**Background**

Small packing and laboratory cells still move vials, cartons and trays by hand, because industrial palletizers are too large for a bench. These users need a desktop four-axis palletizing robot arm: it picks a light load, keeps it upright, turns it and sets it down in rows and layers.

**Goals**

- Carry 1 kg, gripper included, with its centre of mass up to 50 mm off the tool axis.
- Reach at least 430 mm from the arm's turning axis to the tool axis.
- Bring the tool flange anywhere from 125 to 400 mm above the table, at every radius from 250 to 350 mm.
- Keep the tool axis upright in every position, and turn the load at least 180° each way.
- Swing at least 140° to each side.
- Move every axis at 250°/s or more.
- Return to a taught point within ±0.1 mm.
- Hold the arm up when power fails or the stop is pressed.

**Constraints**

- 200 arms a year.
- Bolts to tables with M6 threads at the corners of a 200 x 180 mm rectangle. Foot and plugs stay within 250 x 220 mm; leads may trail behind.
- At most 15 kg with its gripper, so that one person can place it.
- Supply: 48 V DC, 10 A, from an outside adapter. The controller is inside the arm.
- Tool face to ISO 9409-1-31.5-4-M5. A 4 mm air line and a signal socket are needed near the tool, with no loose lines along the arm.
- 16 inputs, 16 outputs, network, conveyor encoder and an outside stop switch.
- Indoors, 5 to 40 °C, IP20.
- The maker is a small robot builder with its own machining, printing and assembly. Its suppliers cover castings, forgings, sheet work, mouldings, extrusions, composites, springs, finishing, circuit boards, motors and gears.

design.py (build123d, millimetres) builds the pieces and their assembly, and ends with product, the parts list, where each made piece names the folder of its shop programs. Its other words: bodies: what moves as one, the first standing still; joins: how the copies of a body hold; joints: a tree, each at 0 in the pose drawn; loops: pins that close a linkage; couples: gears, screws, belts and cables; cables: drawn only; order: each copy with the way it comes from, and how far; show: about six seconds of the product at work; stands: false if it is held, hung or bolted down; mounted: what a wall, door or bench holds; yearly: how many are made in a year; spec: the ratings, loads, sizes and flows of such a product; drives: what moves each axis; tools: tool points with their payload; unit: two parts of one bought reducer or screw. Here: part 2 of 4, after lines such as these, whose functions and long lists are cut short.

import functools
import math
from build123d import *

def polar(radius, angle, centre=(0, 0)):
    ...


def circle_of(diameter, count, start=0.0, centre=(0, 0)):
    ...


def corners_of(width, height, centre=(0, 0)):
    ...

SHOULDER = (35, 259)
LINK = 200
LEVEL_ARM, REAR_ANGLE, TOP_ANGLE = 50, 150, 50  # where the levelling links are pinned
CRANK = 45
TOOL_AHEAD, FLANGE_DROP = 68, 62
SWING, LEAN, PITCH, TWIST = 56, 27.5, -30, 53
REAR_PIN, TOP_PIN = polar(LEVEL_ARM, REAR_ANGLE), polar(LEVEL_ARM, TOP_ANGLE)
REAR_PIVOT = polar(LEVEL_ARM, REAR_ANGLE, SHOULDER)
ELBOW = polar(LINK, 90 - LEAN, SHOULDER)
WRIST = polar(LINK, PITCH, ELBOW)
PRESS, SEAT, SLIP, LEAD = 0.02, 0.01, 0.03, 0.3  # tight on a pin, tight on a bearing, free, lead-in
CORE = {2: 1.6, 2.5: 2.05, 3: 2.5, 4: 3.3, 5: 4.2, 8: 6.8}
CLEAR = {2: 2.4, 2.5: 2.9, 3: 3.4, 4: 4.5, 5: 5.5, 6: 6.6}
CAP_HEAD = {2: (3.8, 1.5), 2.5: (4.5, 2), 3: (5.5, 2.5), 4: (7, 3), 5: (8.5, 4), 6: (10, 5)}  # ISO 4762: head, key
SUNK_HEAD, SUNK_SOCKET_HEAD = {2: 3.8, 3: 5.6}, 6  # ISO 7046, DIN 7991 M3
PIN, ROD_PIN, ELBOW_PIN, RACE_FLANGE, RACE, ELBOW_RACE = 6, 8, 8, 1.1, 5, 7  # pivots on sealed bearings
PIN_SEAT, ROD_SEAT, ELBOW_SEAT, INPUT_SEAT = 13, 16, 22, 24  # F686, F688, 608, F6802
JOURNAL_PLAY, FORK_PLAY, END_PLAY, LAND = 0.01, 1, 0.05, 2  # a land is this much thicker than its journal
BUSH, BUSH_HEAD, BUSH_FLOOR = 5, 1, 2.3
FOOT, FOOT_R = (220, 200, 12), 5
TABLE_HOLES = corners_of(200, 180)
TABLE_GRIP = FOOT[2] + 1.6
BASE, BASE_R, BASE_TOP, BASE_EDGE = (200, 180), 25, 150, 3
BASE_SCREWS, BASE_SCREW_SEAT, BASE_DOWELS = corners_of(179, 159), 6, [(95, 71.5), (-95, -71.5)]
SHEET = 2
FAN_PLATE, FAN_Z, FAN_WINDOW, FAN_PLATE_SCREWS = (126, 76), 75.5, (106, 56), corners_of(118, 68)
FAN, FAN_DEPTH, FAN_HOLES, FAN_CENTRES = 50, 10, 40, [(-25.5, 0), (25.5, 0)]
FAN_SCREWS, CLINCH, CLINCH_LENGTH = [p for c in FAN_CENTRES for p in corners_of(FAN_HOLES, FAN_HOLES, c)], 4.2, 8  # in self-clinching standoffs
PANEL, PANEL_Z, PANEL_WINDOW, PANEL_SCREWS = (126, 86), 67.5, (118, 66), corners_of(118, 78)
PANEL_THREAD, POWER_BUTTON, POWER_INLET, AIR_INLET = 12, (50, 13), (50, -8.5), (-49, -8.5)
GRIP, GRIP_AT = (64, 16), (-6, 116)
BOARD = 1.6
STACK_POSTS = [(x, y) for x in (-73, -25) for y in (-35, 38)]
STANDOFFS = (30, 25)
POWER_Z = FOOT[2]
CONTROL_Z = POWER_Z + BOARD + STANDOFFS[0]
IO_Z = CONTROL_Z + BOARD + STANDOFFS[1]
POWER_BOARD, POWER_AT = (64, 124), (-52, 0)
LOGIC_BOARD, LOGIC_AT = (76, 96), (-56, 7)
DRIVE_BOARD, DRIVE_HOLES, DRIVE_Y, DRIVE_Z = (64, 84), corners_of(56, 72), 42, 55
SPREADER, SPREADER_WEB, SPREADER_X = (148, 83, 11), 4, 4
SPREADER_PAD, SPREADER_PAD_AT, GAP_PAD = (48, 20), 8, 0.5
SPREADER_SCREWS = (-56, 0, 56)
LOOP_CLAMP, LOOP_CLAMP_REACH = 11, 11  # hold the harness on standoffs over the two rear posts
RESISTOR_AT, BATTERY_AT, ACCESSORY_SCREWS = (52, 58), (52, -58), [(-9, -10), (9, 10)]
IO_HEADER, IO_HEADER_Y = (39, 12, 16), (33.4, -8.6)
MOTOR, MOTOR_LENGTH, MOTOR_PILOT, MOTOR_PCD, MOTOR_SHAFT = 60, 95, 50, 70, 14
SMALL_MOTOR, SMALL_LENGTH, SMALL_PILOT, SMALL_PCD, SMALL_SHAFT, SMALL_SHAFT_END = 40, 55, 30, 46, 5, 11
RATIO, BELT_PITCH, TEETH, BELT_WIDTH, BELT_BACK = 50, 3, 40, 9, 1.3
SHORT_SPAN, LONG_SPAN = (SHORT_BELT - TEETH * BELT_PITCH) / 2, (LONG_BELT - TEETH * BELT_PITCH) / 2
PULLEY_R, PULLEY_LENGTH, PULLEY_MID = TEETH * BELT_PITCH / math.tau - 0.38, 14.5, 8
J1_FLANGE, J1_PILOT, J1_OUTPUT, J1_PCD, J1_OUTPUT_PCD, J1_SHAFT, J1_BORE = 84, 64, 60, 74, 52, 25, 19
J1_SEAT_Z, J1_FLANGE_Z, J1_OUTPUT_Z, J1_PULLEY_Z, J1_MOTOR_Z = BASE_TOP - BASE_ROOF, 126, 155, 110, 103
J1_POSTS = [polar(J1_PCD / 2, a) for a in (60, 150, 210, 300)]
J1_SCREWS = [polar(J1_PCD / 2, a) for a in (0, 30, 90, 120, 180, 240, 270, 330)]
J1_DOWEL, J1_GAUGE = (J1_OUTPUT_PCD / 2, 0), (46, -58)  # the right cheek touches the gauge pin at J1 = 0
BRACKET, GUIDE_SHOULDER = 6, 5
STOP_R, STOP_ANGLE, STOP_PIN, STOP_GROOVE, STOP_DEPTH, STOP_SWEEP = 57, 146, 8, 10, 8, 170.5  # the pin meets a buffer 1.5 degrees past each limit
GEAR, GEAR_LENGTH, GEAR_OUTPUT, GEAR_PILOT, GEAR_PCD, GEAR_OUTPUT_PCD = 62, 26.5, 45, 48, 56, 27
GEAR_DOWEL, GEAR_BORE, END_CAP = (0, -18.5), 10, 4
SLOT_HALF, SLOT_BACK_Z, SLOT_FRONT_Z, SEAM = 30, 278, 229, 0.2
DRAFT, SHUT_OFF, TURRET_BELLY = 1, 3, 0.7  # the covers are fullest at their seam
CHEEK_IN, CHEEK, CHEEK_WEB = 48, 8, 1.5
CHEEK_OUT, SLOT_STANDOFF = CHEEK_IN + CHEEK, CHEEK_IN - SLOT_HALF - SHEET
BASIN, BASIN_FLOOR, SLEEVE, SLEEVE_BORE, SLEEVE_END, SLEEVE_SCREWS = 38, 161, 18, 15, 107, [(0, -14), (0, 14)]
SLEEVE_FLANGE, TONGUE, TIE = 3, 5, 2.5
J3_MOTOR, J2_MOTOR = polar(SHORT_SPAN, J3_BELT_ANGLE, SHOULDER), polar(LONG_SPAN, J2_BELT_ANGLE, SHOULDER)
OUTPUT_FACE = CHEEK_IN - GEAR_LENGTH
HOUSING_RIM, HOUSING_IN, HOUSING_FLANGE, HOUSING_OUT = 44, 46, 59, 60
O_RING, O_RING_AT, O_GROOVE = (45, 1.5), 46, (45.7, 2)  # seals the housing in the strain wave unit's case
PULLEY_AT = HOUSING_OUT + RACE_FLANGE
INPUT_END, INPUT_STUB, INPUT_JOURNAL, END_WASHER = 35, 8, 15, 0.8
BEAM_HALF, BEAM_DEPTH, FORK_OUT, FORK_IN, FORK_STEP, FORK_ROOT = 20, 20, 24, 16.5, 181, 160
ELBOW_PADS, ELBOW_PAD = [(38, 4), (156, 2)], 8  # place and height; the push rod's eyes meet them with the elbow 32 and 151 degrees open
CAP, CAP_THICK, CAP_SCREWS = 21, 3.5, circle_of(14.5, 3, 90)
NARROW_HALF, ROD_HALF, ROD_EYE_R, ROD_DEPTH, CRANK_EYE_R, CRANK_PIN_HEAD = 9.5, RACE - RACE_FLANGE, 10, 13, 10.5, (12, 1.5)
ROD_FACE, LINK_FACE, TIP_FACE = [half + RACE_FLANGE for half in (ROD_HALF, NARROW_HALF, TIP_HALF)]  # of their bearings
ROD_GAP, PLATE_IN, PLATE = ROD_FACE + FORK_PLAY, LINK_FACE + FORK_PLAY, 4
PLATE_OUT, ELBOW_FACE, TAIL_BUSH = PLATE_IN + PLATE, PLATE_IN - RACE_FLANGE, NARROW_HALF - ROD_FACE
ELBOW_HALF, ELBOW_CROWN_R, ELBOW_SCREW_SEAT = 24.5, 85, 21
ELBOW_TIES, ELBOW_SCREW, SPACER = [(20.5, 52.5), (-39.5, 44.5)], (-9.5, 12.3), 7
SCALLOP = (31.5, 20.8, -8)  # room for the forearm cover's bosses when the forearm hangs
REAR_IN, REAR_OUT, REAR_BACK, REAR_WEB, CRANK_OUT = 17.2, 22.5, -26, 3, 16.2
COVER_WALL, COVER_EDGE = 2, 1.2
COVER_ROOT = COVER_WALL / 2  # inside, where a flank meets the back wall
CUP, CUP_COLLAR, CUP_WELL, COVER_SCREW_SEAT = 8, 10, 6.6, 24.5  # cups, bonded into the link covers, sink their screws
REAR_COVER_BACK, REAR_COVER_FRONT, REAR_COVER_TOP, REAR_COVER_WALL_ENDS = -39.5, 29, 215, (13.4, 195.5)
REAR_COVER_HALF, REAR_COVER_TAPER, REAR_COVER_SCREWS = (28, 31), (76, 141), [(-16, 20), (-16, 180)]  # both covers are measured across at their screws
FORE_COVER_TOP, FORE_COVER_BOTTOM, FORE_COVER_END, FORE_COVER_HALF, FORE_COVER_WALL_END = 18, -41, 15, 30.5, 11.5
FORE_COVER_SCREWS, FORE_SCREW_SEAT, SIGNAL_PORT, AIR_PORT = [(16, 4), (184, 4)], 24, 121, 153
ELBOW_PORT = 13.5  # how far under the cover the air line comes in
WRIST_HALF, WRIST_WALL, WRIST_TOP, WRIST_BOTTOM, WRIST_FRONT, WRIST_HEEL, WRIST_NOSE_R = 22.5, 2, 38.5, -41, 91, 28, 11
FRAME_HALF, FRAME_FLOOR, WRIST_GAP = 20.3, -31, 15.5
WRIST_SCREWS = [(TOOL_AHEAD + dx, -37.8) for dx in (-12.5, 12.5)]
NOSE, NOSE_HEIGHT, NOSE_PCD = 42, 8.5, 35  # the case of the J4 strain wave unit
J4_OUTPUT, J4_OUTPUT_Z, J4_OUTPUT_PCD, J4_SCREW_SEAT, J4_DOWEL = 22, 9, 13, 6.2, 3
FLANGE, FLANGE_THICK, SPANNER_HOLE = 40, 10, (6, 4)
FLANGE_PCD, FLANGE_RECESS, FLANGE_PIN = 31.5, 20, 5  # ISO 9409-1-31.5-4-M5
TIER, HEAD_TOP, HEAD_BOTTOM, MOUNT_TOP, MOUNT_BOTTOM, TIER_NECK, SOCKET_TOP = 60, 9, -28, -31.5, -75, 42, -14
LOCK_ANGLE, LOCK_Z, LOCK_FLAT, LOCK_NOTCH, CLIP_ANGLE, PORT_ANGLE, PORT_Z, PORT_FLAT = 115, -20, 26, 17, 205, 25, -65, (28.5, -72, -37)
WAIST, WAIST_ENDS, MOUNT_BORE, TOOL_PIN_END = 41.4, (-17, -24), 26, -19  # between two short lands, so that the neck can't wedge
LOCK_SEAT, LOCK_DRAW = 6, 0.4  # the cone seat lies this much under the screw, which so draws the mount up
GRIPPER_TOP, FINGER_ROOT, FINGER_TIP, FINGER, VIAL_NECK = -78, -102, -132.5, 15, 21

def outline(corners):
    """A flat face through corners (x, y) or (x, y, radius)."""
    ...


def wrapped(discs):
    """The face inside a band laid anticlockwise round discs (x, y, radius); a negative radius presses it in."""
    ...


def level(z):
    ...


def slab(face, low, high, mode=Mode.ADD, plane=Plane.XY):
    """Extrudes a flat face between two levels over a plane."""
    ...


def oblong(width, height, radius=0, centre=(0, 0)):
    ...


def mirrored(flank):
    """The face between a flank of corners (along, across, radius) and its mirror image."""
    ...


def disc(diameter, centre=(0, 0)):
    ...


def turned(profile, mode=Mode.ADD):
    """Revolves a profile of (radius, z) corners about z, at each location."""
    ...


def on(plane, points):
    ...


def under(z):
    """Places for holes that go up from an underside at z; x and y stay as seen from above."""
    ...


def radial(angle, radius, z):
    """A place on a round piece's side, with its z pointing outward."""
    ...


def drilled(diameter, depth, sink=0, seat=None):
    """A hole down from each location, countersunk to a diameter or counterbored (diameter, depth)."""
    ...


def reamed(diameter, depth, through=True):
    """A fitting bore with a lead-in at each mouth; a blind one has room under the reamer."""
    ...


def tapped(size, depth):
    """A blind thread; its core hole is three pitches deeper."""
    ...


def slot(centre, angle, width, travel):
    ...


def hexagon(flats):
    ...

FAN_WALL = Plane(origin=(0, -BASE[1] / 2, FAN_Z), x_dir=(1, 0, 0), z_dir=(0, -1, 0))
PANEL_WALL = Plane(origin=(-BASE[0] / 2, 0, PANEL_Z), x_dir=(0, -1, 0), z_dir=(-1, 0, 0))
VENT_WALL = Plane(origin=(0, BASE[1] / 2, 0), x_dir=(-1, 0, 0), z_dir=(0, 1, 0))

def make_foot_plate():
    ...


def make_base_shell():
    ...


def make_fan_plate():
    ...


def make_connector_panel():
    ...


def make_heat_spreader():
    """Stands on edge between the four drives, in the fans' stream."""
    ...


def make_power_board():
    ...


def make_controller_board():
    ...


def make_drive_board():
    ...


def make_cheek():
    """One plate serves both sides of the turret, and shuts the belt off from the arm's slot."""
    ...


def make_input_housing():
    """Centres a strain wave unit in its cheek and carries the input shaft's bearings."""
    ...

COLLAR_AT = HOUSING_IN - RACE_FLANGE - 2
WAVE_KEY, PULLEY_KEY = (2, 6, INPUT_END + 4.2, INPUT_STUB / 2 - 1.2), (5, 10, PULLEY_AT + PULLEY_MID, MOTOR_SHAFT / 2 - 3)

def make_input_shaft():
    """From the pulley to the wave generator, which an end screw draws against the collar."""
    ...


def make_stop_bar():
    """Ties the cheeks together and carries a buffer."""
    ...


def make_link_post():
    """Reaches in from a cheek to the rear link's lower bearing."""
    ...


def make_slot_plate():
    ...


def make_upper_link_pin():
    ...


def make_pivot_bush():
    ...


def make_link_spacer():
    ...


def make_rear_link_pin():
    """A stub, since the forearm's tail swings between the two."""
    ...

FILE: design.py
def make_elbow_plate():
    """Two of them make the elbow's three-pivot bracket."""
    with BuildPart() as part:
        slab(wrapped([(0, 0, 11.5), SCALLOP, (*TOP_PIN, 9), *[(*tie, 4) for tie in ELBOW_TIES], (*REAR_PIN, 10)]), 0, PLATE)
        slab(outline([(12, 25, 4), (14, 44, 4), (-24, 40, 4), (-22, 26, 4)]), 0, PLATE, Mode.SUBTRACT)
        for point, diameter in (((0, 0), ROD_SEAT - SEAT), (REAR_PIN, PIN_SEAT - SEAT), (TOP_PIN, PIN + LAND)):
            with on(level(PLATE), [point]):
                reamed(diameter, PLATE)
        with on(level(PLATE), ELBOW_TIES):
            drilled(CLEAR[3], PLATE)
        with on(level(PLATE), [ELBOW_SCREW]):
            drilled(3, PLATE)
    return part.part


def make_elbow_spacer():
    r = SPACER / 2
    with BuildPart() as part:
        turned([(0, -PLATE_IN), (r - LEAD, -PLATE_IN), (r, LEAD - PLATE_IN), (r, PLATE_IN - LEAD), (r - LEAD, PLATE_IN), (0, PLATE_IN)])
        with Locations(Pos(0, 0, PLATE_IN), Pos(0, 0, -PLATE_IN) * Rot(180, 0, 0)):
            tapped(3, 7.5)
    return part.part


@functools.cache
def make_right_elbow_cover():
    front, back = ELBOW_TIES
    ear, chord, tilt = 4.3, math.dist(front, back), math.degrees(math.atan2(front[1] - back[1], front[0] - back[0]))
    middle = ((front[0] + back[0]) / 2, (front[1] + back[1]) / 2)
    crown = polar(math.sqrt((ELBOW_CROWN_R - ear) ** 2 - (chord / 2) ** 2), tilt - 90, middle)
    with BuildPart() as part:
        with BuildSketch() as side:
            add(wrapped([(10.5, 5, 0), SCALLOP, (*TOP_PIN, 9), (*front, ear), (*back, ear), (-33, 22, 0), (-12.5, 7.5, 0)]))
            with BuildSketch(mode=Mode.ADD):
                add(disc(2 * ELBOW_CROWN_R, crown))
                add(outline([front, *[(crown[0] + 1.2 * (x - crown[0]), crown[1] + 1.2 * (y - crown[1])) for x, y in (front, back)], back]), mode=Mode.INTERSECT)
            add(disc(CAP + 1.4), mode=Mode.SUBTRACT)
            add(disc(23, REAR_PIN), mode=Mode.SUBTRACT)
        slab(side.face(), PLATE_OUT, ELBOW_HALF)
        with BuildSketch() as rim:
            add(disc(2 * ELBOW_CROWN_R, crown))
            add(disc(2 * ELBOW_CROWN_R - 4, crown), mode=Mode.SUBTRACT)
            with Locations(middle):
                Rectangle(44, 40, rotation=tilt, mode=Mode.INTERSECT)
        slab(rim.face(), SEAM, PLATE_OUT)
        slab(outline([(9, 13, 4), (34, 39, 4), (11, 49, 4), (-28, 43, 4), (-28, 24, 4), (-4, 21, 6)]), PLATE_OUT, ELBOW_HALF - 2, Mode.SUBTRACT)
        slab(disc(PIN + 2 * LAND + 2, TOP_PIN), PLATE_OUT, PLATE_OUT + BUSH_HEAD + 0.5, Mode.SUBTRACT)
        with on(level(ELBOW_HALF), ELBOW_TIES + [ELBOW_SCREW]):
            drilled(CLEAR[3], ELBOW_HALF - PLATE_OUT, seat=(6, ELBOW_HALF - ELBOW_SCREW_SEAT))
    return part.part


def make_left_elbow_cover():
    with BuildPart() as part:
        add(make_right_elbow_cover().mirror(Plane.XY))
    return part.part


def make_elbow_shaft():
    """Slides through the four inner rings and stops short of the caps' floors."""
    r, end = (ELBOW_PIN - JOURNAL_PLAY) / 2, FORK_OUT - 0.5
    with BuildPart() as part:
        turned([(0, -end), (r - 0.5, -end), (r, 0.5 - end), (r, end - 0.5), (r - 0.5, end), (0, end)])
        with Locations(Pos(0, 0, end), Pos(0, 0, -end) * Rot(180, 0, 0)):
            tapped(3, 8)
    return part.part


def make_elbow_cap():
    """Its spigot carries the shaft in the fork's ear, and the two clamp the inner rings between them."""
    bore, spigot, end = ELBOW_PIN / 2, (ELBOW_PIN + LAND - JOURNAL_PLAY) / 2, ELBOW_FACE + RACE - FORK_OUT
    with BuildPart() as part:
        turned([(0, 0), (bore, 0), (bore, end + 0.2), (bore + 0.2, end), (spigot - 0.2, end), (spigot, end + 0.2), (spigot, 0), (CAP / 2, 0), (CAP / 2, CAP_THICK - 0.4), (CAP / 2 - 0.4, CAP_THICK), (0, CAP_THICK)])
        with on(level(CAP_THICK), [(0, 0)]):
            drilled(CLEAR[3], CAP_THICK, sink=SUNK_HEAD[3])
        with on(level(CAP_THICK), CAP_SCREWS):
            drilled(CLEAR[2], CAP_THICK, seat=(4.2, 2.1))
    return part.part


def cover_cup(flank, seat, link):
    """Its rim lies flush with a cover's flank, and its foot on the link; a lead-in springs the flanks apart as the cover goes on."""
    r, rim, collar, under_wall = CUP / 2, CUP / 2 - 0.05, CUP_COLLAR / 2, flank - COVER_WALL - 0.1
    step = [(r, link + 0.6), (r, seat - 1.2), (collar, seat - 0.2)] if seat - link > 3 else [(collar, link + 1.6)]
    with BuildPart() as part:
        turned([(0, link), (r - 0.6, link), *step, (collar, under_wall), (rim, under_wall), (rim, flank), (0, flank)])
        with on(level(flank), [(0, 0)]):
            drilled(CLEAR[3], flank - link, seat=(CUP_WELL, flank - seat))
    return part.part


def make_lower_cup():
    return cover_cup(REAR_COVER_HALF[0], COVER_SCREW_SEAT, REAR_OUT)


def make_upper_cup():
    return cover_cup(REAR_COVER_HALF[1], COVER_SCREW_SEAT, REAR_OUT)


def make_long_cup():
    return cover_cup(FORE_COVER_HALF, FORE_SCREW_SEAT, NARROW_HALF)


def drafted(flanks, plane):
    """What lies between a cover's flanks, which open along a plane's normal."""
    with BuildPart() as part:
        extrude(plane * flanks, 70, dir=plane.z_dir, taper=-DRAFT)
        extrude(plane * flanks, 50, dir=-plane.z_dir, taper=DRAFT)
    return part.part


def cover_room(inside, flanks):
    """What a cover's back wall and flanks enclose, rounded where they meet."""
    with BuildPart() as part:
        slab(inside, -40, 40)
        add(flanks, mode=Mode.INTERSECT)
        fillet(flank_edges(part), COVER_ROOT)
    return part.part


def flank_edges(part):
    """The edges that run round a cover's two flanks."""
    flanks = [e for f in part.faces() if abs(f.normal_at().Z) > 0.9 for e in f.edges()]
    return [e for e in part.edges() if flanks.count(e) == 1]


def rear_flanks(inset):
    (narrow, wide), (low, high) = REAR_COVER_HALF, REAR_COVER_TAPER
    return drafted(mirrored([(-40, narrow - inset), (low, narrow - inset, 60), (high, wide - inset, 60), (250, wide - inset)]), Plane.YZ.offset(REAR_COVER_SCREWS[0][0]))


def rear_cover_side():
    back, front, top = REAR_COVER_BACK, REAR_COVER_FRONT, REAR_COVER_TOP
    return outline([(back, 20, 18), (-19, -1, 6), (-11, 4, 3), (1, 13, 4), (1, 54, 16), (front, 82, 16), (front, top, 25), (-14, top, 24), (back, 190, 18)])


def rear_cover_inside():
    inner = REAR_COVER_BACK + COVER_WALL
    return outline([(inner, 20.8, 16), (-5, -12.5), (50, -12.5), (50, 245.5), (20, 245.5), (inner, 189.2, 16)])


def rear_cover_moulding():
    wide, back, (bottom, top) = REAR_COVER_HALF[1], REAR_COVER_BACK, REAR_COVER_WALL_ENDS
    with BuildPart() as notches:
        slab(mirrored([(-20, wide), (5, wide), (5, REAR_OUT, 0.5), (bottom, REAR_OUT, 7.5)]), back, 0, plane=Plane.YZ)
        slab(mirrored([(top, wide, 9.5), (240, wide)]), back, 0, plane=Plane.YZ)
        add(rear_flanks(COVER_WALL), mode=Mode.INTERSECT)
    with BuildPart() as part:
        slab(rear_cover_side(), -40, 40)
        add(rear_flanks(0), mode=Mode.INTERSECT)
        fillet(flank_edges(part), COVER_EDGE)
        add(cover_room(rear_cover_inside(), rear_flanks(COVER_WALL)), mode=Mode.SUBTRACT)
        add(notches.part, mode=Mode.SUBTRACT)
    return part.part


def make_rear_cover():
    with BuildPart() as part:
        add(rear_cover_moulding())
        with on(level(40), REAR_COVER_SCREWS):
            drilled(CUP, 80)
    return part.part


def forearm_flanks(inset):
    return drafted(oblong(LINK + 100, 2 * (FORE_COVER_HALF - inset), 0, (LINK / 2, 0)), Plane.XZ.offset(-FORE_COVER_SCREWS[0][1]))


def forearm_cover_side():
    end = [(-FORE_COVER_END, FORE_COVER_TOP, 20), (-FORE_COVER_END, -12, 24), (3, FORE_COVER_BOTTOM, 18)]
    return outline(end + [(LINK - x, y, r) for x, y, r in reversed(end)])


def forearm_cover_moulding():
    top, half, wall_end = FORE_COVER_TOP, FORE_COVER_HALF, FORE_COVER_WALL_END
    with BuildPart() as notches:
        slab(mirrored([(-30, half), (wall_end, half, 7.5), (wall_end, NARROW_HALF, 2), (30, NARROW_HALF, 5.5)]), -top, 0, plane=Plane.XZ)  # the harness dives in here
        slab(mirrored([(LINK - wall_end, half, 7.5), (LINK + 30, half)]), -top, 0, plane=Plane.XZ)
        add(forearm_flanks(COVER_WALL), mode=Mode.INTERSECT)
    with BuildPart() as part:
        slab(forearm_cover_side(), -40, 40)
        add(forearm_flanks(0), mode=Mode.INTERSECT)
        fillet(flank_edges(part), COVER_EDGE)
        add(cover_room(oblong(LINK + 60, 60, 0, (LINK / 2, top - COVER_WALL - 30)), forearm_flanks(COVER_WALL)), mode=Mode.SUBTRACT)
        add(notches.part, mode=Mode.SUBTRACT)
        with Locations(*[Pos(x, top) * Rot(-90, 0, 0) for x in (SIGNAL_PORT, AIR_PORT)]):
            drilled(PANEL_THREAD + 0.4, COVER_WALL)
    return part.part


def make_forearm_cover():
    with BuildPart() as part:
        add(forearm_cover_moulding())
        with on(level(40), FORE_COVER_SCREWS):
            drilled(CUP, 80)
    return part.part


# ---- Wrist and tool
WRIST_FLOOR = Plane(origin=(TOOL_AHEAD, WRIST_BOTTOM, 0), x_dir=(1, 0, 0), z_dir=(0, -1, 0))


def make_wrist_frame():
    """Forked for the forearm and the upper link, with a floor between the J4 motor and its strain wave unit."""
    front, wall = WRIST_FRONT - WRIST_WALL - 0.3, TOP_PIN[0] + 10
    with BuildPart() as part:
        slab(wrapped([(0, 0, WRIST_NOSE_R - 0.5), (WRIST_HEEL + 0.5, WRIST_BOTTOM, 0), (front, WRIST_BOTTOM, 0), (front, FRAME_FLOOR, 0), (wall + 5.5, FRAME_FLOOR + 5.5, -5.5),
                      (*TOP_PIN, 10), (wall - 28, 24, -8)]), -FRAME_HALF, FRAME_HALF)
        slab(oblong(200, 2 * FRAME_HALF, 4, (front - TOOL_AHEAD - 100, 0)), -100, 0, Mode.INTERSECT, WRIST_FLOOR)
        slab(outline([(23, 7, 5.5), (23, -24, 5.5), (37, -35, 5.5), (37, 7, 5.5)]), -FRAME_HALF, FRAME_HALF, Mode.SUBTRACT)
        slab(oblong(100, 2 * WRIST_GAP, 5.5, (28, 0)), -20, 18, Mode.SUBTRACT, Plane.YZ)
        slab(oblong(60, 2 * PLATE_IN, 8, (41, 0)), 0, 46, Mode.SUBTRACT, Plane.YZ)
        for point, seat in (((0, 0), TIP_FACE + BUSH), (TOP_PIN, LINK_FACE + BUSH)):
            slab(disc(PIN + 2 * LAND + 0.5, point), -FRAME_HALF, -seat, Mode.SUBTRACT)
            with on(level(FRAME_HALF), [point]):
                reamed(PIN + LAND, 2 * FRAME_HALF, through=False)
        with on(WRIST_FLOOR, [(0, 0)]):
            drilled(SMALL_PILOT, FRAME_FLOOR - WRIST_BOTTOM, sink=SMALL_PILOT + 2 * LEAD)
        with on(WRIST_FLOOR, circle_of(SMALL_PCD, 4, 45)):
            drilled(CLEAR[3], FRAME_FLOOR - WRIST_BOTTOM, sink=SUNK_HEAD[3])
        with on(WRIST_FLOOR, circle_of(NOSE_PCD, 4)):
            drilled(2.5, FRAME_FLOOR - WRIST_BOTTOM)
        with Locations(*[Pos(*p, way * FRAME_HALF) * Rot(90 - 90 * way, 0, 0) for p in WRIST_SCREWS for way in (1, -1)]):
            tapped(2, 4.6)
    return part.part


def make_wrist_cover():
    inside = WRIST_HALF - WRIST_WALL
    with BuildPart() as room:
        slab(oblong(200, 2 * inside, 4, (WRIST_FRONT - WRIST_WALL - TOOL_AHEAD - 100, 0)), WRIST_BOTTOM - WRIST_TOP + WRIST_WALL, 1, plane=WRIST_FLOOR)
        slab(oblong(100, 40, 0, (-2, WRIST_TOP)), -inside, inside)
    with BuildPart() as part:
        slab(wrapped([(0, 0, WRIST_NOSE_R), (WRIST_HEEL, WRIST_BOTTOM, 0), (WRIST_FRONT, WRIST_BOTTOM, 0), (WRIST_FRONT, WRIST_TOP, 0), (25, WRIST_TOP - 3, 3), (14, 24.5, -8)]), -WRIST_HALF, WRIST_HALF)
        fillet(part.edges().filter_by(Axis.Y).group_by(Axis.X)[-1], 6)
        add(room.part, mode=Mode.SUBTRACT)
        with Locations(Pos(TOOL_AHEAD, WRIST_TOP) * Rot(-90, 0, 0)):
            drilled(PANEL_THREAD + 0.4, WRIST_WALL)
        with Locations(*[Pos(*p, way * WRIST_HALF) * Rot(90 - 90 * way, 0, 0) for p in WRIST_SCREWS for way in (1, -1)]):
            drilled(CLEAR[2], WRIST_WALL, sink=SUNK_HEAD[2])
    return part.part


NOSE_Z = FLANGE_DROP + WRIST_BOTTOM - NOSE_HEIGHT  # from here on z counts up from the flange's face


def make_tool_flange():
    """Screwed and dowelled to the J4 strain wave unit's output; a pin spanner holds it by the holes in its rim."""
    pilot, recess = J4_OUTPUT / 2, FLANGE_RECESS / 2
    with BuildPart() as part:
        turned([(recess + LEAD, 0), (FLANGE / 2 - 0.5, 0), (FLANGE / 2, 0.5), (FLANGE / 2, FLANGE_THICK - 0.5), (FLANGE / 2 - 0.5, FLANGE_THICK), (pilot + LEAD, FLANGE_THICK), (pilot, FLANGE_THICK - LEAD),
                (pilot, J4_OUTPUT_Z), (0, J4_OUTPUT_Z), (0, 3), (recess, 3), (recess, LEAD)])
        with under(0)(circle_of(FLANGE_PCD, 4, 45)):  # ISO 9409-1-31.5-4-M5
            drilled(5, FLANGE_THICK)
        with under(0)([(FLANGE_PCD / 2, 0)]):
            reamed(FLANGE_PIN + SLIP, 6, through=False)
        with under(3)(circle_of(J4_OUTPUT_PCD, 4, 45)):
            drilled(CLEAR[3], J4_OUTPUT_Z - 3, seat=(6, J4_SCREW_SEAT - 3))
        with on(level(J4_OUTPUT_Z), [(J4_OUTPUT_PCD / 2, 0)]):
            reamed(J4_DOWEL - PRESS, J4_OUTPUT_Z, through=False)
        with Locations(*[radial(a, FLANGE / 2, FLANGE_THICK / 2) for a in (90, 180, 270)]):  # the tool pin's hole lies at 0
            drilled(*SPANNER_HOLE)
    return part.part


def make_changer_head():
    """The adapter's upper tier: it stays on the flange, and its pin clocks both the flange and the mount."""
    r, recess, socket = TIER / 2, FLANGE / 2 + 0.05, TIER_NECK / 2
    with BuildPart() as part:
        turned([(0, 0), (recess, 0), (recess, HEAD_TOP - 0.5), (recess + 0.5, HEAD_TOP), (r, HEAD_TOP, 3), (r, HEAD_BOTTOM, 2), (socket + 0.5, HEAD_BOTTOM), (socket, HEAD_BOTTOM + 0.5), (socket, SOCKET_TOP), (0, SOCKET_TOP)])
        with under(SOCKET_TOP)(circle_of(FLANGE_PCD, 4, 45)):
            drilled(CLEAR[5], -SOCKET_TOP, seat=(9, 5.5))
        with on(Plane.XY, [(FLANGE_PCD / 2, 0)]):
            reamed(FLANGE_PIN - PRESS, -SOCKET_TOP)
        with Locations(radial(LOCK_ANGLE, LOCK_FLAT, LOCK_Z)):
            Box(LOCK_NOTCH, TIER, 10, align=(Align.CENTER, Align.CENTER, Align.MIN), mode=Mode.SUBTRACT)
            drilled(5, LOCK_FLAT - socket + 1)
    return part.part


def make_gripper_mount():
    """The adapter's lower tier: it plugs into the upper one and leads the air to the gripper."""
    r, neck, (high, low), (flat, flat_low, flat_high) = TIER / 2, TIER_NECK / 2 - SLIP, WAIST_ENDS, PORT_FLAT
    with BuildPart() as part:
        turned([(0, MOUNT_BOTTOM), (r, MOUNT_BOTTOM, 2), (r, MOUNT_TOP, 2), (neck, MOUNT_TOP), (neck, low), (WAIST / 2, low), (WAIST / 2, high), (neck, high),
                (neck, SOCKET_TOP - 2), (neck - 2 * math.tan(math.radians(15)), SOCKET_TOP), (MOUNT_BORE / 2, SOCKET_TOP), (MOUNT_BORE / 2, PORT_Z + 9), (0, PORT_Z + 9)])
        slab(slot(polar(FLANGE_PCD / 2 - 2, -PORT_ANGLE), -PORT_ANGLE, FLANGE_PIN + SLIP, 5), TOOL_PIN_END - 1, SOCKET_TOP, Mode.SUBTRACT)  # for the tool pin
        with Locations(radial(LOCK_ANGLE - PORT_ANGLE, WAIST / 2, LOCK_Z - LOCK_DRAW)):
            turned([(0, 0), (LOCK_SEAT / 2, 0), (0, -LOCK_SEAT / 2)], Mode.SUBTRACT)
        slab(oblong(10, TIER, 0, (flat + 5, 0)), flat_low, flat_high, Mode.SUBTRACT)
        with under(MOUNT_BOTTOM)([(0, 0)]):
            tapped(8, 8.5)
        with Locations(radial(0, flat, PORT_Z)):
            drilled(5, 6)
            drilled(CORE[5], flat)
    return part.part


# ---- Bought parts
def make_cap_screw(size, length):
    head, key = CAP_HEAD[size]
    with BuildPart() as part:
        turned([(0, -length), (size * 0.38, -length), (size / 2, size * 0.12 - length), (size / 2, 0), (head / 2, 0), (head / 2, size * 0.9), (head / 2 - size * 0.1, size), (0, size)])
        slab(hexagon(key), size * 0.45, size, Mode.SUBTRACT)
    return part.part


def make_sunk_screw(size, length):
    head = SUNK_HEAD[size]
    with BuildPart() as part:
        turned([(0, -length), (size * 0.38, -length), (size / 2, size * 0.12 - length), (size / 2, (size - head) / 2), (head / 2, 0), (0, 0)])
        for width, height in ((size, size / 5), (size / 5, size)):
            slab(oblong(width, height), -size / 3, 0, Mode.SUBTRACT)
    return part.part


def make_sunk_socket_screw(length):
    with BuildPart() as part:
        turned([(0, -length), (1.15, -length), (1.5, 0.35 - length), (1.5, 1.5 - SUNK_SOCKET_HEAD / 2), (SUNK_SOCKET_HEAD / 2, 0), (0, 0)])
        slab(hexagon(2), -1.2, 0, Mode.SUBTRACT)
    return part.part


def make_button_screw(size, length):
    head, height = 0.95 * size, 0.55 * size
    with BuildPart() as part:
        turned([(0, -length), (size * 0.38, -length), (size / 2, size * 0.12 - length), (size / 2, 0), (head, 0), (head, 0.15 * height), (0.91 * head, 0.4 * height), (0.4 * size, height), (0, height)])
        slab(hexagon(round(0.6 * size)), 0.36 * height, height, Mode.SUBTRACT)
    return part.part


def make_set_screw(length):
    with BuildPart() as part:
        turned([(0, -length), (1.55, -length), (2, 0.45 - length), (2, 0), (0, 0)])
        slab(hexagon(2), -2, 0, Mode.SUBTRACT)
    return part.part


def make_shoulder_screw():
    """Seats on the motor's flange, z = 0, and leaves the bracket free to slide under its head."""
    top = BRACKET + 0.1
    with BuildPart() as part:
        turned([(0, -6.5), (1.5, -6.5), (2, -6), (2, 0), (GUIDE_SHOULDER / 2, 0), (GUIDE_SHOULDER / 2, top), (4.25, top), (4.25, top + 3.5), (0, top + 3.5)])
        slab(hexagon(2.5), top + 1.5, top + 3.5, Mode.SUBTRACT)
    return part.part


def make_dowel(diameter, length):
    r, c = diameter / 2, diameter / 10
    with BuildPart() as part:
        turned([(0, 0), (r - c, 0), (r, c), (r, length - c), (r - c, length), (0, length)])
    return part.part


def make_ring(bore, outside, length):
    with BuildPart() as part:
        turned([(bore / 2, 0), (outside / 2, 0), (outside / 2, length), (bore / 2, length)])
    return part.part


def make_outer_ring(inner, outside, width=RACE, flanged=True):
    """A sealed bearing's outer ring, balls and seals; a flange lies at its top."""
    r, lip = outside / 2, outside / 2 - 1.2
    flange = [(r, width - RACE_FLANGE), (r + 1, width - RACE_FLANGE), (r + 1, width)] if flanged else [(r, width)]
    with BuildPart() as part:
        turned([(inner / 2 + 0.05, 0.3), (lip, 0.3), (lip, 0), (r, 0), *flange, (lip, width), (lip, width - 0.3), (inner / 2 + 0.05, width - 0.3)])
    return part.part


def make_o_ring(bore, cord):
    with BuildPart() as part:
        Torus((bore + cord) / 2, cord / 2)
    return part.part


def make_end_cap():
    with BuildPart() as part:
        turned([(0, 0), (GEAR_BORE / 2 + 0.1, 0), (GEAR_BORE / 2 + 0.1, END_CAP), (GEAR_BORE / 2 - 1, END_CAP), (GEAR_BORE / 2 - 1, 1), (0, 1)])
    return part.part


def make_pad(height):
    with BuildPart() as part:
        turned([(0, 0), (ELBOW_PAD / 2, 0), (ELBOW_PAD / 2 - height / 6, -height), (0, -height)])
    return part.part


def make_key(width, length):
    with BuildPart() as part:
        slab(slot((0, 0), 90, width + PRESS, length - width), 0, width, plane=Plane.YZ)
    return part.part


def motor_section(frame, corner):
    """A servo motor's square section with its corners cut."""
    h = frame / 2
    return outline([(i * a, j * b) for i, j, flip in ((1, 1, 1), (-1, 1, -1), (-1, -1, 1), (1, -1, -1)) for a, b in ((h, h - corner), (h - corner, h))[::flip]])


def make_motor_case():
    """200 W, ordered with a tapped flange at z = 0; then stator, brake and encoder. The leads leave toward +x."""
    with BuildPart() as part:
        slab(oblong(MOTOR, MOTOR, 7), -8, 0)
        slab(disc(MOTOR_PILOT), 0, 3)
        slab(motor_section(MOTOR, 8), -50, -8)
        slab(motor_section(MOTOR - 1, 8), -76, -50)
        slab(motor_section(MOTOR - 4, 10), -MOTOR_LENGTH, -76)
        for z in (-44, -86):
            slab(oblong(10, 14, 2, (MOTOR / 2 + 1, 0)), z - 6, z + 6)
        turned([(0, 3), (7.05, 3), (7.05, -14), (15.3, -14), (15.3, -46), (5.05, -46), (5.05, -60), (21, -60), (21, -65), (5.05, -65), (5.05, -84), (13, -84), (13, -88), (0, -88)], Mode.SUBTRACT)
        with on(Plane.XY, circle_of(MOTOR_PCD, 4, 45)):
            drilled(4, 8)
    return part.part


def make_motor_rotor():
    """Keyed shaft, magnets, brake disc and code disc."""
    with BuildPart() as part:
        turned([(0, 30), (6.5, 30), (7, 29.5), (7, -14.2), (15, -14.2), (15, -45.8), (5, -45.8), (5, -60.3), (20, -60.3), (20, -64.7), (5, -64.7), (5, -85), (12, -85), (12, -87), (0, -87)])
        slab(slot((0, 18), 90, 5, 13), 4, MOTOR_SHAFT / 2 + 2, plane=Plane.YZ)
    return part.part


def make_small_motor_case():
    """50 W, ordered with a tapped flange and a short shaft with a flat."""
    with BuildPart() as part:
        slab(oblong(SMALL_MOTOR, SMALL_MOTOR, 4.5), -7, 0)
        slab(disc(SMALL_PILOT), 0, 2.5)
        slab(motor_section(SMALL_MOTOR, 5), -38, -7)
        slab(motor_section(SMALL_MOTOR - 2, 6), -SMALL_LENGTH, -38)
        slab(oblong(7, 16, 1.5, (SMALL_MOTOR / 2 + 0.5, 0)), 1 - SMALL_LENGTH, -44)
        turned([(0, 2.5), (4.05, 2.5), (4.05, -12), (9.25, -12), (9.25, -30), (3.05, -30), (3.05, -45), (11, -45), (11, -49), (0, -49)], Mode.SUBTRACT)
        with on(Plane.XY, circle_of(SMALL_PCD, 4, 45)):
            drilled(3, 7)
    return part.part


def make_small_motor_rotor():
    r, end = SMALL_SHAFT / 2, SMALL_SHAFT_END
    with BuildPart() as part:
        turned([(0, end), (r - LEAD, end), (r, end - LEAD), (r, 2.5), (4, 2.5), (4, -12.2), (9, -12.2), (9, -29.8), (3, -29.8), (3, -46), (10, -46), (10, -48), (0, -48)])
        slab(oblong(2, 6, 0, (0.5 - r - 1, 0)), 3.5, end, Mode.SUBTRACT)
    return part.part


def make_small_gear_case():
    """Circular spline and the output bearing's outer ring; its pilot shares the motor's bore in the wrist frame."""
    r, top, pilot = J4_OUTPUT / 2 + 0.05, NOSE_Z + NOSE_HEIGHT, (SMALL_PILOT - SLIP) / 2
    with BuildPart() as part:
        turned([(r, NOSE_Z), (NOSE / 2 - 0.4, NOSE_Z), (NOSE / 2, NOSE_Z + 0.4), (NOSE / 2, top), (pilot, top), (pilot, top + 7 - LEAD), (pilot - LEAD, top + 7), (4.55, top + 7), (4.55, top + 5.5), (r, top + 5.5),
                (r, NOSE_Z + 5), (r + 2, NOSE_Z + 3), (r, NOSE_Z + 1)])
        with under(NOSE_Z)(circle_of(NOSE_PCD, 4)):
            drilled(CLEAR[2.5], NOSE_HEIGHT, seat=(4.8, 4))
    return part.part


def make_small_gear_output():
    r, top = J4_OUTPUT / 2, NOSE_Z + NOSE_HEIGHT + 5
    with BuildPart() as part:
        turned([(0, J4_OUTPUT_Z), (r, J4_OUTPUT_Z), (r, NOSE_Z + 1), (r + 2, NOSE_Z + 3), (r, NOSE_Z + 5), (r, top), (r - 0.4, top), (r - 0.4, NOSE_Z + 6.5), (0, NOSE_Z + 6.5)])
        with under(J4_OUTPUT_Z)(circle_of(J4_OUTPUT_PCD, 4, 45)):
            drilled(3, 7)
        with under(J4_OUTPUT_Z)([(J4_OUTPUT_PCD / 2, 0)]):
            drilled(J4_DOWEL + SLIP, 3.5)
    return part.part


def make_small_wave_generator():
    """With its Oldham coupling, which slides onto the motor shaft's flat."""
    low, r = NOSE_Z + 7, J4_OUTPUT / 2 - 0.45
    with BuildPart() as bore:
        slab(disc(SMALL_SHAFT + SLIP), low, low + 8)
        slab(oblong(2, 6, 0, (SMALL_SHAFT / 2 - 0.5 + SLIP + 1, 0)), low, low + 8, Mode.SUBTRACT)
    with BuildPart() as part:
        turned([(0, low), (r, low), (r, low + 6.5), (4.5, low + 6.5), (4.5, low + 8), (0, low + 8)])
        add(bore.part, mode=Mode.SUBTRACT)
    return part.part


def make_pulley(bore, flanged):
    """HTD 3M; set screws reach the shaft between the teeth. Only a motor's pulley has flanges, so the belt slides onto the other."""
    with BuildPart() as part:
        with BuildSketch() as teeth:
            Circle(PULLEY_R)
            with PolarLocations(PULLEY_R - 0.25, TEETH):
                Circle(0.95, mode=Mode.SUBTRACT)
        slab(teeth.face(), 2.5, PULLEY_LENGTH - 1)
        slab(disc(bore + 3.6), 0, 1.5)
        for z in (1.5, PULLEY_LENGTH - 1):
            slab(disc(42 if flanged else 2 * PULLEY_R - 2.6), z, z + 1)
        slab(disc(bore), 0, PULLEY_LENGTH, Mode.SUBTRACT)
        if bore == MOTOR_SHAFT:
            slab(oblong(bore / 2 + 2.3, 5 + SLIP, 0, (bore / 4 + 1.15, 0)), 0, PULLEY_LENGTH, Mode.SUBTRACT)
        with Locations(*[radial(a, PULLEY_R + 1, PULLEY_MID) for a in ((0,) if bore == MOTOR_SHAFT else (90, 180))]):
            drilled(4, PULLEY_R - bore / 2 + 2)
    return part.part


def make_belt(span):
    with BuildPart() as part:
        slab(slot((span / 2, 0), 0, 2 * (PULLEY_R + BELT_BACK), span), -BELT_WIDTH / 2, BELT_WIDTH / 2)
        slab(slot((span / 2, 0), 0, 2 * PULLEY_R, span), -BELT_WIDTH / 2, BELT_WIDTH / 2, Mode.SUBTRACT)
    return part.part


def make_gear_case():
    """Circular spline and the crossed roller's outer ring; the output's face is z = 0."""
    r = GEAR_OUTPUT / 2 + 0.05
    with BuildPart() as part:
        turned([(r, 2.5), (GEAR / 2, 2.5), (GEAR / 2, GEAR_LENGTH), (GEAR_PILOT / 2, GEAR_LENGTH), (GEAR_PILOT / 2, 22), (21.4, 22), (21.4, 13), (r, 13), (r, 10.5), (r + 3, 7.5), (r, 4.5)])
        with on(level(GEAR_LENGTH), circle_of(GEAR_PCD, 8, 22.5)):
            drilled(3, 8)
    return part.part


def make_gear_output():
    """The crossed roller's inner ring with the flexspline's cup."""
    r = GEAR_OUTPUT / 2
    with BuildPart() as part:
        turned([(GEAR_BORE / 2, 0), (r, 0), (r, 4.5), (r + 3, 7.5), (r, 10.5), (r, 12.5), (21.3, 12.5), (21.3, 21.5), (20.9, 21.5), (20.9, 12.5), (GEAR_BORE / 2, 12.5)])
        with under(0)(circle_of(GEAR_OUTPUT_PCD, 8, 22.5)):
            drilled(4, 10)
        with under(0)([GEAR_DOWEL]):
            drilled(4 + SLIP, 5)
    return part.part


def make_wave_generator():
    low, high = INPUT_END - OUTPUT_FACE, COLLAR_AT - OUTPUT_FACE
    with BuildPart() as part:
        turned([(INPUT_STUB / 2, low), (9, low), (9, low + 2), (20.85, low + 2), (20.85, high), (INPUT_STUB / 2, high)])
        slab(oblong(5, WAVE_KEY[0] + SLIP, 0, (2.5, 0)), low, high, Mode.SUBTRACT)
    return part.part


def make_hollow_gear_case():
    r, floor = J1_OUTPUT / 2 + 0.05, J1_FLANGE_Z + 5
    with BuildPart() as part:
        turned([(J1_SHAFT / 2 + 0.05, J1_FLANGE_Z), (J1_FLANGE / 2, J1_FLANGE_Z), (J1_FLANGE / 2, J1_SEAT_Z), (J1_PILOT / 2, J1_SEAT_Z), (J1_PILOT / 2, J1_SEAT_Z + 4), (r, J1_SEAT_Z + 4),
                (r, floor + 8), (r + 3, floor + 5), (r, floor + 2), (r, floor), (J1_SHAFT / 2 + 0.05, floor)])
        with on(level(J1_SEAT_Z), J1_SCREWS + J1_POSTS):
            drilled(3, J1_SEAT_Z - J1_FLANGE_Z)
    return part.part

def make_hollow_gear_output():
    r, floor = J1_OUTPUT / 2, J1_FLANGE_Z + 5
    with BuildPart() as part:
        turned([(21.4, floor + 0.5), (r, floor + 0.5), (r, floor + 2), (r + 3, floor + 5), (r, floor + 8), (r, J1_OUTPUT_Z), (J1_SHAFT / 2 + 0.05, J1_OUTPUT_Z), (J1_SHAFT / 2 + 0.05, J1_OUTPUT_Z - 7), (21.4, J1_OUTPUT_Z - 7)])
        with on(level(J1_OUTPUT_Z), circle_of(J1_OUTPUT_PCD, 12, 15)):
            drilled(3, 8)
        with on(level(J1_OUTPUT_Z), [J1_DOWEL]):
            drilled(3 + SLIP, 5)
    return part.part


def make_hollow_gear_input():
    r, top = J1_SHAFT / 2, J1_OUTPUT_Z - 1
    with BuildPart() as part:
        turned([(J1_BORE / 2, J1_PULLEY_Z), (r, J1_PULLEY_Z), (r, top - 15), (21.3, top - 15), (21.3, top - 6.2), (r, top - 6.2), (r, top), (J1_BORE / 2, top)])
        with Locations(*[radial(a, r - 0.5, J1_PULLEY_Z + PULLEY_MID) for a in (90, 180)]):
            Box(6, 10, 2, align=(Align.CENTER, Align.CENTER, Align.MIN), mode=Mode.SUBTRACT)
    return part.part


def make_fan():
    with BuildPart() as part:
        slab(oblong(FAN, FAN, 3), -FAN_DEPTH, 0)
        slab(disc(FAN - 3), -FAN_DEPTH, 0, Mode.SUBTRACT)
        slab(disc(20), -FAN_DEPTH, -1.5)
        for angle in (45, 135):
            slab(slot((0, 0), angle, 2.5, FAN), -FAN_DEPTH, 1.5 - FAN_DEPTH)
        with Locations((0, 0, -4.8)), PolarLocations(15.5, 7):
            Box(13, 9, 0.8, rotation=(35, 0, 0))
        with on(Plane.XY, corners_of(FAN_HOLES, FAN_HOLES)):
            drilled(4.4, FAN_DEPTH)
    return part.part


def make_panel_fitting(head, height, depth, bore=0, flats=0):
    """A button, socket or air union with an M12 x 1 thread; the panel's face is z = 0."""
    with BuildPart() as part:
        turned([(0, -depth), (PANEL_THREAD / 2, -depth), (PANEL_THREAD / 2, 0), (head / 2, 0), (head / 2, height - 0.6), (head / 2 - 0.6, height), (0, height)])
        if flats:
            slab(hexagon(flats), 0, 3.5)
        with on(level(height), [(0, 0)]):
            if bore:
                drilled(bore, height + depth if flats else 8)
            else:
                turned([(4.2, 0), (4.2, -0.6), (4.7, -0.6), (4.7, 0)], Mode.SUBTRACT)
    return part.part


def make_air_elbow():
    """Like the straight union, with its inner port in the side."""
    with BuildPart() as part:
        add(make_panel_fitting(11, 10, ELBOW_PORT + 3.5, 4, 14))
        slab(disc(4), -ELBOW_PORT - 3.5, -ELBOW_PORT - 2)
        slab(disc(4, (0, -ELBOW_PORT)), -PANEL_THREAD, 0, Mode.SUBTRACT, Plane.YZ)
    return part.part


def make_panel_nut():
    with BuildPart() as part:
        slab(hexagon(14), -2.5, 0)
        drilled(PANEL_THREAD, 2.5)
    return part.part


def make_socket(size, ways=1):
    """A shrouded header lying on its board, its mouth at x = 0 toward -x."""
    width, height, depth = size
    with BuildPart() as part:
        slab(oblong(depth, width, 0, (depth / 2, 0)), 0, height)
        for k in range(ways):
            mouth = (width - 8, height - 3) if ways == 1 else (11.9, height - 4)
            slab(oblong(*mouth, 0, ((k - (ways - 1) / 2) * width / ways, height / 2)), 0, depth / 2 if ways == 1 else 15, Mode.SUBTRACT, Plane.YZ)
    return part.part


def make_plug(size, poles, rows=2):
    width, height, depth = size
    with BuildPart() as part:
        slab(oblong(width - 8 + 0.04, height - 3 + 0.04, 0, (0, height / 2)), 0, depth / 2, plane=Plane.YZ)  # tight in its header, as its contacts grip
        slab(oblong(width, height, 1, (0, height / 2)), -9, 0, plane=Plane.YZ)
        with Locations(Pos(-9, 0, height / 2) * Rot(0, -90, 0)), GridLocations(5, (width - 8) / poles, rows, poles):
            drilled(1.7, 5)
        for y in (2.3 - width / 2, width / 2 - 2.3):  # a slotted screw in each flange
            slab(disc(3.6, (y, height / 2)), -9, -8, Mode.SUBTRACT, Plane.YZ)
            slab(oblong(0.6, 3, 0, (y, height / 2)), -8, -7.3, Mode.SUBTRACT, Plane.YZ)
    return part.part


def make_standoff(length):
    with BuildPart() as part:
        slab(hexagon(5), 0, length)
        slab(disc(3), -6, 0)
        with on(level(length), [(0, 0)]):
            drilled(3, 7)
    return part.part


def make_gap_pad():
    with BuildPart() as part:
        slab(oblong(*SPREADER_PAD, 3), 0, GAP_PAD)
    return part.part


def make_resistor():
    with BuildPart() as part:
        slab(oblong(28, 28, 1), 0, 2)
        slab(oblong(14, 14, 3, (0, 7)), -14, 14, plane=Plane.YZ)
        slab(disc(2.5, (0, 8)), -22, 22, plane=Plane.YZ)
        with on(level(2), ACCESSORY_SCREWS):
            drilled(CLEAR[3], 2)
    return part.part


def make_battery():
    with BuildPart() as part:
        slab(oblong(30, 28, 1), 0, 2)
        slab(oblong(14, 15, 5, (0, 8.5)), -15, 15, plane=Plane.YZ)
        with on(level(2), ACCESSORY_SCREWS):
            drilled(CLEAR[3], 2)
    return part.part


def make_grip_cup():
    with BuildPart() as part:
        slab(oblong(GRIP[0] + 6, GRIP[1] + 6, 2), 0, 1)
        slab(oblong(*GRIP, 4), -13, 0)
        slab(oblong(GRIP[0] - 3, GRIP[1] - 3, 2.5), -11.5, 1, Mode.SUBTRACT)
    return part.part


def make_plain_buffer():
    with BuildPart() as part:
        slab(disc(STOP_GROOVE), 0, STOP_DEPTH)
    return part.part


def make_lock_screw():
    """A thumb screw with a cone point, whose apex is z = 0."""
    with BuildPart() as part:
        turned([(0, 0.75), (0.75, 0.75), (2.5, 2.5), (2.5, 8.75), (6.5, 8.75), (6.5, 11.75), (3.5, 12.75), (3.5, 15.75, 2), (0, 15.75)])
    return part.part


def make_air_fitting():
    with BuildPart() as part:
        turned([(1, -4), (2.5, -4), (2.5, 0), (4.5, 0), (4.5, 14), (2, 14), (2, 4), (1, 4)])
        slab(hexagon(9), 2, 7)
        slab(disc(4), 4, 8, Mode.SUBTRACT)
        slab(disc(2), 0, 4, Mode.SUBTRACT)
    return part.part


def make_tube_clip():
    with BuildPart() as part:
        slab(oblong(10, 13, 2, (TIER / 2 + 1.5, 0)), -5, 5)
        slab(disc(TIER), -5, 5, Mode.SUBTRACT)
        slab(disc(4.2, (TIER / 2 + 3.2, 0)), -5, 5, Mode.SUBTRACT)
    return part.part


def make_harness_clamp():
    """A hinged saddle on an adhesive foot; the harness runs through it along x."""
    with BuildPart() as part:
        slab(oblong(26, 7.8, 1, (0, 3.9)), -4, 4, plane=Plane.YZ)
        slab(oblong(22, 4.6, 2, (0, 4.5)), -4, 4, Mode.SUBTRACT, Plane.YZ)
    return part.part


def make_loop_clamp():
    """A nylon P-clip; its tab lies on z = 0, and four lines run through it along y."""
    centre = (-LOOP_CLAMP_REACH, LOOP_CLAMP / 2 + 0.8)
    with BuildPart() as part:
        slab(oblong(LOOP_CLAMP_REACH + 4, 9, 0, ((4 - LOOP_CLAMP_REACH) / 2, 0)), 0, BOARD)
        slab(disc(LOOP_CLAMP + 1.6, centre), -4.5, 4.5, plane=Plane.XZ)
        slab(disc(LOOP_CLAMP, centre), -4.5, 4.5, Mode.SUBTRACT, Plane.XZ)
        with on(level(BOARD), [(0, 0)]):
            drilled(CLEAR[3], BOARD)
    return part.part


def make_cable_tie():
    """Drawn round the sleeve's tongue and the harness."""
    with BuildPart() as part:
        slab(disc(SLEEVE + 2), 0, TIE)
        slab(oblong(4.5, 4.5, 0.5, (-SLEEVE / 2 - 2.5, 0)), 0, TIE)
        slab(disc(SLEEVE), 0, TIE, Mode.SUBTRACT)
        slab(oblong(4, SLEEVE, 0, (SLEEVE_BORE / 2 + 3, 0)), 0, TIE, Mode.SUBTRACT)
        slab(oblong(1, 10.5, 0, (SLEEVE_BORE / 2 + 0.5, 0)), 0, TIE)
    return part.part


def make_soft_gripper():
    """A silicone chamber on an M8 stem; its four fingers close under vacuum and open under pressure."""
    grip = VIAL_NECK / 2 - 0.2
    with BuildPart() as fingers:
        for width, height in ((60, FINGER), (FINGER, 60)):
            slab(oblong(width, height), FINGER_TIP, FINGER_ROOT)
        slab(oblong(2 * grip, 2 * grip), FINGER_TIP, FINGER_ROOT, Mode.SUBTRACT)
        slab(disc(60), FINGER_ROOT, 0)
    with BuildPart() as part:
        turned([(0, FINGER_TIP), (18.2, FINGER_TIP), (15.8, -119, 30), (24, -100.5, 4), (21.3, -91.5), (20.6, -91.5), (19.2, GRIPPER_TOP, 2.5), (8, GRIPPER_TOP), (8, MOUNT_BOTTOM), (4, MOUNT_BOTTOM), (4, MOUNT_BOTTOM + 7), (0, MOUNT_BOTTOM + 7)])
        add(fingers.part, mode=Mode.INTERSECT)
        turned([(0, MOUNT_BOTTOM + 7), (2, MOUNT_BOTTOM + 7), (2, -83), (15, -83), (18, -98), (0, -98)], Mode.SUBTRACT)
    return part.part


def make_vial():
    neck, top = VIAL_NECK / 2, FINGER_TIP + 7.5
    with BuildPart() as part:
        turned([(0, top - 56.5), (13.2, top - 56.5, 2), (13.2, top - 14.5, 2), (neck - 0.8, top - 12), (neck - 0.8, top - 9.5), (neck, top - 9), (neck, top), (neck - 2, top), (neck - 2, top - 12.5), (12, top - 15.5), (12, top - 55), (0, top - 55)])
    return part.part


# ---- Where each link stands
TURRET = Rot(0, 0, SWING)
SIDE = TURRET * Rot(90, 0, 0)
OVER = Rot(180, 0, 0)


def at(point, angle=0):
    return SIDE * Pos(*point) * Rot(0, 0, angle)


def both(place, z):
    """A place z out from the middle on the right side, and its twin on the left, each pointing outward."""
    return [place * Pos(0, 0, z), place * OVER * Pos(0, 0, z)]


UPPER_ARM, CRANK_AT, FOREARM, ELBOW_AT, WRIST_AT = at(SHOULDER, -LEAN), at(SHOULDER, PITCH), at(ELBOW, PITCH), at(ELBOW), at(WRIST)
ROD, REAR_LINK = at(polar(-CRANK, PITCH, SHOULDER), -LEAN), at(REAR_PIVOT, -LEAN)
UPPER_LINK = at(polar(LEVEL_ARM, TOP_ANGLE, ELBOW), PITCH)
NOSE_AT = WRIST_AT * Pos(TOOL_AHEAD, -FLANGE_DROP) * Rot(-90, 0, 0)
TOOL = NOSE_AT * Rot(0, 0, TWIST)
J4_MOTOR_AT = NOSE_AT * Pos(0, 0, FLANGE_DROP + FRAME_FLOOR)
MOTORS = [Pos(SHORT_SPAN, 0, J1_MOTOR_Z) * Rot(0, 0, 90), at(J2_MOTOR) * Pos(0, 0, CHEEK_IN), at(J3_MOTOR, 180) * OVER * Pos(0, 0, CHEEK_IN)]
INPUTS = both(at(SHOULDER), 0)
PULLEYS = [MOTORS[0] * Pos(0, 0, J1_PULLEY_Z - J1_MOTOR_Z), *[m * Pos(0, 0, PULLEY_AT - CHEEK_IN) for m in MOTORS[1:]], *[i * Pos(0, 0, PULLEY_AT) for i in INPUTS]]
SPREADER_AT = Pos(SPREADER_X, 0, FOOT[2]) * Rot(0, 0, 90) * Rot(90, 0, 0)
DRIVES = [SPREADER_AT * Rot(0, turn, 0) * Pos(x, DRIVE_Z - FOOT[2], SPREADER[2] / 2) for turn in (0, 180) for x in (DRIVE_Y, -DRIVE_Y)]
FAN_AT, PANEL_AT = Location(FAN_WALL), Location(PANEL_WALL)
PORTS = [UPPER_LINK * Pos(x, FORE_COVER_TOP) * Rot(-90, 0, 0) for x in (SIGNAL_PORT, AIR_PORT)]
TEACH_BUTTON = WRIST_AT * Pos(TOOL_AHEAD, WRIST_TOP) * Rot(-90, 0, 0)
TAIL = ROD * Pos(0, LINK)
# Small pivots: place, and how far out the bearings' outer faces lie. The middle three have a pin, a spacer and a bush
PIVOTS = [(REAR_LINK * Pos(0, LINK), PLATE_OUT + RACE_FLANGE), (UPPER_LINK, LINK_FACE), (UPPER_LINK * Pos(LINK, 0), LINK_FACE), (WRIST_AT, TIP_FACE), (REAR_LINK, REAR_OUT + RACE_FLANGE)]
LOOP_CLAMPS = [(*STACK_POSTS[0], IO_Z + BOARD + 2 * STANDOFFS[1]), (*STACK_POSTS[1], IO_Z + BOARD + STANDOFFS[0])]


def socket_at(y, board_z):
    return Pos(-BASE[0] / 2, y, board_z + BOARD)


if __name__ == "__main__":
    screw = functools.cache(make_cap_screw)
    sunk, dowel, ring = functools.cache(make_sunk_screw), functools.cache(make_dowel), functools.cache(make_ring)
    drive_board, gap_pad, fan, nut, set_screw = make_drive_board(), make_gap_pad(), make_fan(), make_panel_nut(), make_set_screw(8)
    motor_case, motor_rotor, pulley, input_pulley = make_motor_case(), make_motor_rotor(), make_pulley(MOTOR_SHAFT, True), make_pulley(MOTOR_SHAFT, False)
    gear_case, gear_output, wave_generator = make_gear_case(), make_gear_output(), make_wave_generator()
    cheek, housing, input_shaft, stop_bar, post = make_cheek(), make_input_housing(), make_input_shaft(), make_stop_bar(), make_link_post()
    slot_plate, elbow_plate, spacer, cap = make_slot_plate(), make_elbow_plate(), make_elbow_spacer(), make_elbow_cap()
    pivot_race, rod_race, input_race, forearm_race = make_outer_ring(8.2, PIN_SEAT), make_outer_ring(10.6, ROD_SEAT), make_outer_ring(17.9, INPUT_SEAT), make_outer_ring(12.5, ELBOW_SEAT, ELBOW_RACE, False)
    link_pin, bush, link_spacer, stub, panel_screw = make_upper_link_pin(), make_pivot_bush(), make_link_spacer(), make_rear_link_pin(), make_sunk_socket_screw(5)
    o_ring, end_cap, guide_screw, loop_clamp = make_o_ring(*O_RING), make_end_cap(), make_shoulder_screw(), make_loop_clamp()
    outputs, plate_races = (UPPER_ARM, CRANK_AT * OVER), [place * OVER for place in both(ELBOW_AT, ELBOW_FACE + RACE)]
    input_races = [p for i in INPUTS for p in (i * Pos(0, 0, PULLEY_AT - RACE), i * Pos(0, 0, HOUSING_IN - RACE_FLANGE + RACE) * OVER)]
    io_header, io_plug, buffer = make_socket(IO_HEADER), make_plug(IO_HEADER, 12), make_plain_buffer()
    long_standoff, short_standoff, short_belt, short_set_screw = make_standoff(STANDOFFS[0]), make_standoff(STANDOFFS[1]), make_belt(SHORT_SPAN), make_set_screw(5)
    slot_standoff, button_screw, clamp = make_standoff(SLOT_STANDOFF), make_button_screw(3, 6), make_harness_clamp()
    lower_cup, upper_cup, long_cup = make_lower_cup(), make_upper_cup(), make_long_cup()
    wave_key, pulley_key = make_key(*WAVE_KEY[:2]), make_key(*PULLEY_KEY[:2])
    assembly = Compound(children=[
        Location() * make_foot_plate(),  # Foot plate-1
        Location() * make_base_shell(),  # Base shell-1
        *[Pos(*p, FOOT[2] - 5) * dowel(3, 8) for p in BASE_DOWELS],  # Base dowel
        *[Pos(*p, BASE_SCREW_SEAT) * OVER * screw(4, 16) for p in BASE_SCREWS],  # Foot screw
        *[Pos(*p, FOOT[2]) * ring(6.4, 12, 1.6) for p in TABLE_HOLES[1:3]],  # Table washer
        *[Pos(*p, TABLE_GRIP) * screw(6, TABLE_GRIP) for p in TABLE_HOLES[1:3]],  # Table screw
        FAN_AT * make_fan_plate(),  # Fan plate-1
        *[FAN_AT * Pos(*p) * OVER * ring(3, CLINCH, CLINCH_LENGTH) for p in FAN_SCREWS],  # Fan standoff
        *[FAN_AT * Pos(*c, -SHEET) * fan for c in FAN_CENTRES],  # Fan
        *[FAN_AT * Pos(*p, -SHEET - FAN_DEPTH) * OVER * screw(3, 8) for p in FAN_SCREWS],  # Fan screw
        PANEL_AT * make_connector_panel(),  # Connector panel-1
        *[wall * Pos(*p) * panel_screw for wall, points in ((FAN_AT, FAN_PLATE_SCREWS), (PANEL_AT, PANEL_SCREWS)) for p in points],  # Panel screw
        PANEL_AT * Pos(*POWER_BUTTON) * make_panel_fitting(14, 1.6, 18),  # Power button-1
        PANEL_AT * Pos(*POWER_INLET) * make_panel_fitting(14, 2, 18, 6),  # Power inlet-1
        PANEL_AT * Pos(*AIR_INLET) * make_panel_fitting(11, 10, 12, 4, 14),  # Air union-1
        PORTS[1] * make_air_elbow(),  # Air elbow-1
        PORTS[0] * make_panel_fitting(15, 4.5, 11, 7),  # Signal socket-1
        TEACH_BUTTON * make_panel_fitting(14, 1.6, 13),  # Teach button-1
        *[place * nut for place in (*[PANEL_AT * Pos(*p, -SHEET) for p in (POWER_BUTTON, POWER_INLET, AIR_INLET)], *[p * Pos(0, 0, -COVER_WALL) for p in PORTS], TEACH_BUTTON * Pos(0, 0, -WRIST_WALL))],  # Panel nut
        Location(VENT_WALL) * Pos(-GRIP_AT[0], GRIP_AT[1]) * make_grip_cup(),  # Grip cup-1
        SPREADER_AT * make_heat_spreader(),  # Heat spreader-1
        *[Pos(SPREADER_X, y, BASE_SCREW_SEAT) * OVER * screw(3, 12) for y in SPREADER_SCREWS],  # Spreader screw
        *[d * Pos(0, SPREADER_PAD_AT, -GAP_PAD) * gap_pad for d in DRIVES],  # Thermal pad
        *[d * drive_board for d in DRIVES],  # Drive board
        *[d * Pos(*p, BOARD) * screw(3, 6) for d in DRIVES for p in DRIVE_HOLES],  # Drive screw
        Pos(*POWER_AT, POWER_Z) * make_power_board(),  # Power board-1
        Pos(*LOGIC_AT, CONTROL_Z) * make_controller_board(),  # Controller board-1
